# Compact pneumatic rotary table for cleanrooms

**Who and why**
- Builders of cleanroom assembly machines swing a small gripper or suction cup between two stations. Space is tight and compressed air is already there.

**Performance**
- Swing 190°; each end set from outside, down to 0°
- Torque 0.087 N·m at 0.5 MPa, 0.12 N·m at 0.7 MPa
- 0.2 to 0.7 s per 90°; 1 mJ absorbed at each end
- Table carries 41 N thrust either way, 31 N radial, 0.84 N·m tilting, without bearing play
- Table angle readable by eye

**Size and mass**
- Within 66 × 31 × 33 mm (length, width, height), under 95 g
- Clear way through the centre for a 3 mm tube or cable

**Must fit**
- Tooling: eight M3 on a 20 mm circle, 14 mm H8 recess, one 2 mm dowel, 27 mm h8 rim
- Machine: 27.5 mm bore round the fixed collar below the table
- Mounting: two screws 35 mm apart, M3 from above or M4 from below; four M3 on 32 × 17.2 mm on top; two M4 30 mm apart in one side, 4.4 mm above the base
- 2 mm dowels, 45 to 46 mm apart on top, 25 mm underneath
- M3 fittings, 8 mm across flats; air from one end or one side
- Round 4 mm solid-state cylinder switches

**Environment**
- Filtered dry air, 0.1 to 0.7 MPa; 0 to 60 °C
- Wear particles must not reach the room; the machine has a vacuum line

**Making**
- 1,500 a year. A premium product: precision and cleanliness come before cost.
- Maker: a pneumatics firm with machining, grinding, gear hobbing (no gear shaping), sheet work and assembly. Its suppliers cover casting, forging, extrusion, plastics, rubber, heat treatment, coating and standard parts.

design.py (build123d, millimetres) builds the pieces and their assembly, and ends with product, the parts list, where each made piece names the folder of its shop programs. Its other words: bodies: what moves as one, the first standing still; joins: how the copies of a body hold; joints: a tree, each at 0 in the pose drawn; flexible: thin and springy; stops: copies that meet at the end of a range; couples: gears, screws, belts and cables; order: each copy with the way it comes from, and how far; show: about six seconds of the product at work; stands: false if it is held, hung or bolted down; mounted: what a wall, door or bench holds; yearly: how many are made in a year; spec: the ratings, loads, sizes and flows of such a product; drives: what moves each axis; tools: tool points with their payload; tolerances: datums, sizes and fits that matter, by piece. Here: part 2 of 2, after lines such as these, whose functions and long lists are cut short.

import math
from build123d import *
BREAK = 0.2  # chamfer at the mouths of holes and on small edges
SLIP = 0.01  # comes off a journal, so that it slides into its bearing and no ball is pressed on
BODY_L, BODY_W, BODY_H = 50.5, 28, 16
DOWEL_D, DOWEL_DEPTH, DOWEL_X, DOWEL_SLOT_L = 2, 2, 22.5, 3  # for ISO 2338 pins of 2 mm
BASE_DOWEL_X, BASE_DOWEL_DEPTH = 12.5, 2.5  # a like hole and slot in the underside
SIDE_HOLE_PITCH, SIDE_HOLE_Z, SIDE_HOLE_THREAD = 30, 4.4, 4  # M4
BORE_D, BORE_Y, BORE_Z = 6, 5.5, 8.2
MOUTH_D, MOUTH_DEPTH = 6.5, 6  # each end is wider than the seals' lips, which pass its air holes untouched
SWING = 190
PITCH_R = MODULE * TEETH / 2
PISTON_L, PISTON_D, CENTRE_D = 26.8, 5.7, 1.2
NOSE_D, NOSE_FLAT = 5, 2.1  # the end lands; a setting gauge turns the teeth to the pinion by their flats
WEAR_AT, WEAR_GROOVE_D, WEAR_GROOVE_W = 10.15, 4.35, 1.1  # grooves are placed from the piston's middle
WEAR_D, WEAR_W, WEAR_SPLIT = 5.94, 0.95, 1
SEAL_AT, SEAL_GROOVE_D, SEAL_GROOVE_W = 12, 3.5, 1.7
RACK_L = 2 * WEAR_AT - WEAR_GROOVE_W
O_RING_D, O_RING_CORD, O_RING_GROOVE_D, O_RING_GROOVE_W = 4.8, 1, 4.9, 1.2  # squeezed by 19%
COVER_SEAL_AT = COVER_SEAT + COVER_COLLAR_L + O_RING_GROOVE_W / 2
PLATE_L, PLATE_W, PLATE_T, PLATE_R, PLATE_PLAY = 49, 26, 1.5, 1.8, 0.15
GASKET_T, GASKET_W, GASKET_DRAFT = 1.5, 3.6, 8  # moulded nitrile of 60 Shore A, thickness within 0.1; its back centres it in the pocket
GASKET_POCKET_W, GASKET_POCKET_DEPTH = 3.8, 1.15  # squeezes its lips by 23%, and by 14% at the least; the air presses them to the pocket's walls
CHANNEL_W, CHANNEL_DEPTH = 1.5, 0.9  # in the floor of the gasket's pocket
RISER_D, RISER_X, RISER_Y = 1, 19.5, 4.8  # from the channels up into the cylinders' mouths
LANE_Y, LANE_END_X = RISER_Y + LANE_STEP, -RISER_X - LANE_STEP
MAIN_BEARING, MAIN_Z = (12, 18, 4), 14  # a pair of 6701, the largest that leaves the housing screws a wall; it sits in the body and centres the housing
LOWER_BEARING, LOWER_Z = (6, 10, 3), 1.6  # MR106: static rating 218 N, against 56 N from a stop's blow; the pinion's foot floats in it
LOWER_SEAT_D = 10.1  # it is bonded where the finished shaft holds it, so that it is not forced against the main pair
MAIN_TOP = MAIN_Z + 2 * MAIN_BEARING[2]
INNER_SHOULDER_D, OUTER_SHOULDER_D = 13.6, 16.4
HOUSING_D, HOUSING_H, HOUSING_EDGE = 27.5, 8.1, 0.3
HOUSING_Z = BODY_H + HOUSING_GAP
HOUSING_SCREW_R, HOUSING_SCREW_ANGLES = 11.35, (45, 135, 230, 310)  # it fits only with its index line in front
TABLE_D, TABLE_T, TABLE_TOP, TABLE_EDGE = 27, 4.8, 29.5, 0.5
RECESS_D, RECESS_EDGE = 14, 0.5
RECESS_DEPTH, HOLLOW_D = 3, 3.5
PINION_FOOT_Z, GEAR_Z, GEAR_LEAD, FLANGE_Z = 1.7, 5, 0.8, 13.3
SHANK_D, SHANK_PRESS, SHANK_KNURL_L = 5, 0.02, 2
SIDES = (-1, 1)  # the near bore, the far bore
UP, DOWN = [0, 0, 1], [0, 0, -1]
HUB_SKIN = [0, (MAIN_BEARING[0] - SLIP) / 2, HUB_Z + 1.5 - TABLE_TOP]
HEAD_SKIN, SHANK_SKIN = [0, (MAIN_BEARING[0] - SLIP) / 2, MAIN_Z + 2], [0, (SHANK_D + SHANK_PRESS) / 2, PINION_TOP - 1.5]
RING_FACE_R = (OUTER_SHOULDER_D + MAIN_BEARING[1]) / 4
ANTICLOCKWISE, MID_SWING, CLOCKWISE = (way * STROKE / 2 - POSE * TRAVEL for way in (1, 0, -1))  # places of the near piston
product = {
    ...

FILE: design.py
    "show": [
        {"move": {"near piston": ANTICLOCKWISE}, "seconds": 0.5},
        {"move": {"near piston": CLOCKWISE}, "seconds": 1.4},
        {"move": {"near piston": ANTICLOCKWISE}, "seconds": 1.4},
        {"move": {"near piston": CLOCKWISE}, "seconds": 1.4},
        {"move": {"near piston": 0}, "seconds": 1.3},
    ],
    "tolerances": {
        "Body": {"general": "ISO 2768-mK",
                 "datums": [[DOWEL_X, -BORE_Y, BODY_H], [0, -MAIN_BEARING[1] / 2, MAIN_Z + 1], [0, -BODY_W / 2, SIDE_HOLE_Z]],
                 "features": [{"at": [0, -MAIN_BEARING[1] / 2, MAIN_Z + 1], "size": "H6", "ra": 0.8},
                              {"at": [RING_FACE_R, 0, MAIN_Z], "place": 0.02},
                              {"at": [LOWER_SEAT_D / 2, 0, LOWER_Z + 1], "size": "H9", "position": 0.04},
                              {"at": [0, -PLATE_W / 2 + 1, PLATE_T], "place": 0.025},
                              {"at": [0, LANE_Y + CHANNEL_W, PLATE_T + GASKET_POCKET_DEPTH], "place": 0.025, "ra": 1.6},
                              {"at": [-BASE_DOWEL_X, DOWEL_D / 2, PLATE_T + 1], "size": "H9", "position": 0.05},
                              *[{"at": [SEAL_AT, side * BORE_Y, BORE_Z + BORE_D / 2], "size": "H8", "position": 0.05, "ra": 0.4} for side in SIDES],
                              *[{"at": [way * (BODY_L / 2 - COVER_SEAL_AT), side * BORE_Y, BORE_Z + MOUTH_D / 2], "size": "H9", "ra": 1.6}
                                for way in (1, -1) for side in SIDES]]},
        "Bearing housing": {"general": "ISO 2768-mK", "datums": [[RING_FACE_R, 0, MAIN_TOP - HOUSING_Z], [MAIN_BEARING[1] / 2, 0, HOUSING_H / 2]],
                            "features": [{"at": [MAIN_BEARING[1] / 2, 0, HOUSING_H / 2], "size": "H6", "ra": 0.8},
                                         {"at": [HOUSING_SCREW_R, 0, 0], "place": 0.02},
                                         {"at": [-HOUSING_D / 2, 0, HOUSING_H / 2], "size": "h8", "position": 0.03}]},
        "Pinion": {"general": "ISO 2768-mK", "datums": [[PITCH_R, 0, FLANGE_Z], SHANK_SKIN],
                   "features": [{"at": SHANK_SKIN, "size": "js5", "ra": 0.4},
                                {"at": [(LOWER_BEARING[0] - SLIP) / 2, 0, LOWER_Z + 1], "size": "js5", "position": 0.01, "ra": 0.4}]},
        "Pinion flange": {"general": "ISO 2768-mK", "datums": [[INNER_SHOULDER_D / 2 - BREAK, 0, MAIN_Z], HEAD_SKIN],
                          "features": [{"at": HEAD_SKIN, "size": "js5", "ra": 0.4},
                                       {"at": [SHANK_D / 2, 0, MAIN_Z + 1], "size": "H6", "position": 0.01, "ra": 0.8}]},
        "Rack piston": {"general": "ISO 2768-fK", "datums": [[0, WEAR_GROOVE_D / 2, WEAR_AT], [0, NOSE_D / 3, PISTON_L / 2]],
                        "features": [{"at": [0, PISTON_D / 2, RACK_L / 2 - 0.5], "size": "h9"},
                                     *[{"at": [0, d / 2, way * at], "size": "h9", "ra": 0.8}
                                       for d, at in ((WEAR_GROOVE_D, WEAR_AT), (SEAL_GROOVE_D, SEAL_AT)) for way in (1, -1)]]},
        "Wear ring": {"features": [{"at": [-WEAR_D / 2, 0, 0], "size": "h11"}, {"at": [-WEAR_GROOVE_D / 2, 0, 0], "size": "H11"}]},
        "Passage gasket": {"datums": [[0, LANE_Y, 0]], "features": [{"at": [0, LANE_Y + CHANNEL_W, GASKET_T], "place": 0.1}]},
        **{name: {"general": "ISO 2768-fK", "features": [{"at": [O_RING_GROOVE_D / 2, 0, -COVER_SEAL_AT], "size": "h9"}]}
           for name in ("Stop-end cover", "Port-end cover")},
        "Table": {"general": "ISO 2768-mK", "datums": [[INNER_SHOULDER_D / 2 - BREAK, 0, MAIN_TOP - TABLE_TOP], HUB_SKIN],
                  "features": [{"at": HUB_SKIN, "size": "js6", "ra": 0.8},
                               {"at": [-TABLE_D / 2, 0, -TABLE_T / 2], "size": "h8", "position": 0.03},
                               {"at": [RECESS_D / 2, 0, -RECESS_DEPTH / 2], "size": "H8", "position": 0.03}]},
    },
    "stands": False,
    "mounted": ["Body-1"],
    "spec": {
        "size": [60, BODY_W, TABLE_TOP],
        "grams": 80,
        "celsius": [0, 60],
        "mates": [["Table-1", "PCD 20"], ["Table-1", "M3"], ["Body-1", "M4"], ["Port-end cover-1", "M3"], ["Port-end cover-2", "M3"]],
        "work": [{"drive": "near piston", "by": "fluid", "out": "table", "travel": SWING, "newtons": 87, "rated": 28.3}],
        "loads": [
            {"on": "Table-1", "newtons": 41, "way": DOWN, "at": [0, 0, TABLE_TOP]},
            {"on": "Table-1", "newtons": 41, "way": UP, "at": [0, 0, TABLE_TOP]},
            {"on": "Table-1", "newtons": 31, "way": [0, 1, 0], "at": [0, -TABLE_D / 2, TABLE_TOP - TABLE_T / 2]},
            {"on": "Table-1", "newtons": 70, "way": DOWN, "at": [12, 0, TABLE_TOP]},  # 0.84 N m of tilt
            {"joint": "table", "newton_metres": 0.12},
            *[{"on": f"Stop bolt-{n}", "newtons": 80, "way": [1, 0, 0]} for n in (1, 2)],  # the blow of 1 mJ
            {"in": "Body-1", "bar": 7},  # only in the cylinders' ends and the channels; the gear room is vented
        ],
        "flows": [
            {"of": "air", "bar": 7, "in": [1 - BODY_L / 2, side * BORE_Y, BORE_Z], "out": [RISER_X - RISER_D / 2, -side * BORE_Y, BORE_Z - 2.2], "bore": 0.7}
            for side in SIDES
        ],
    },
}
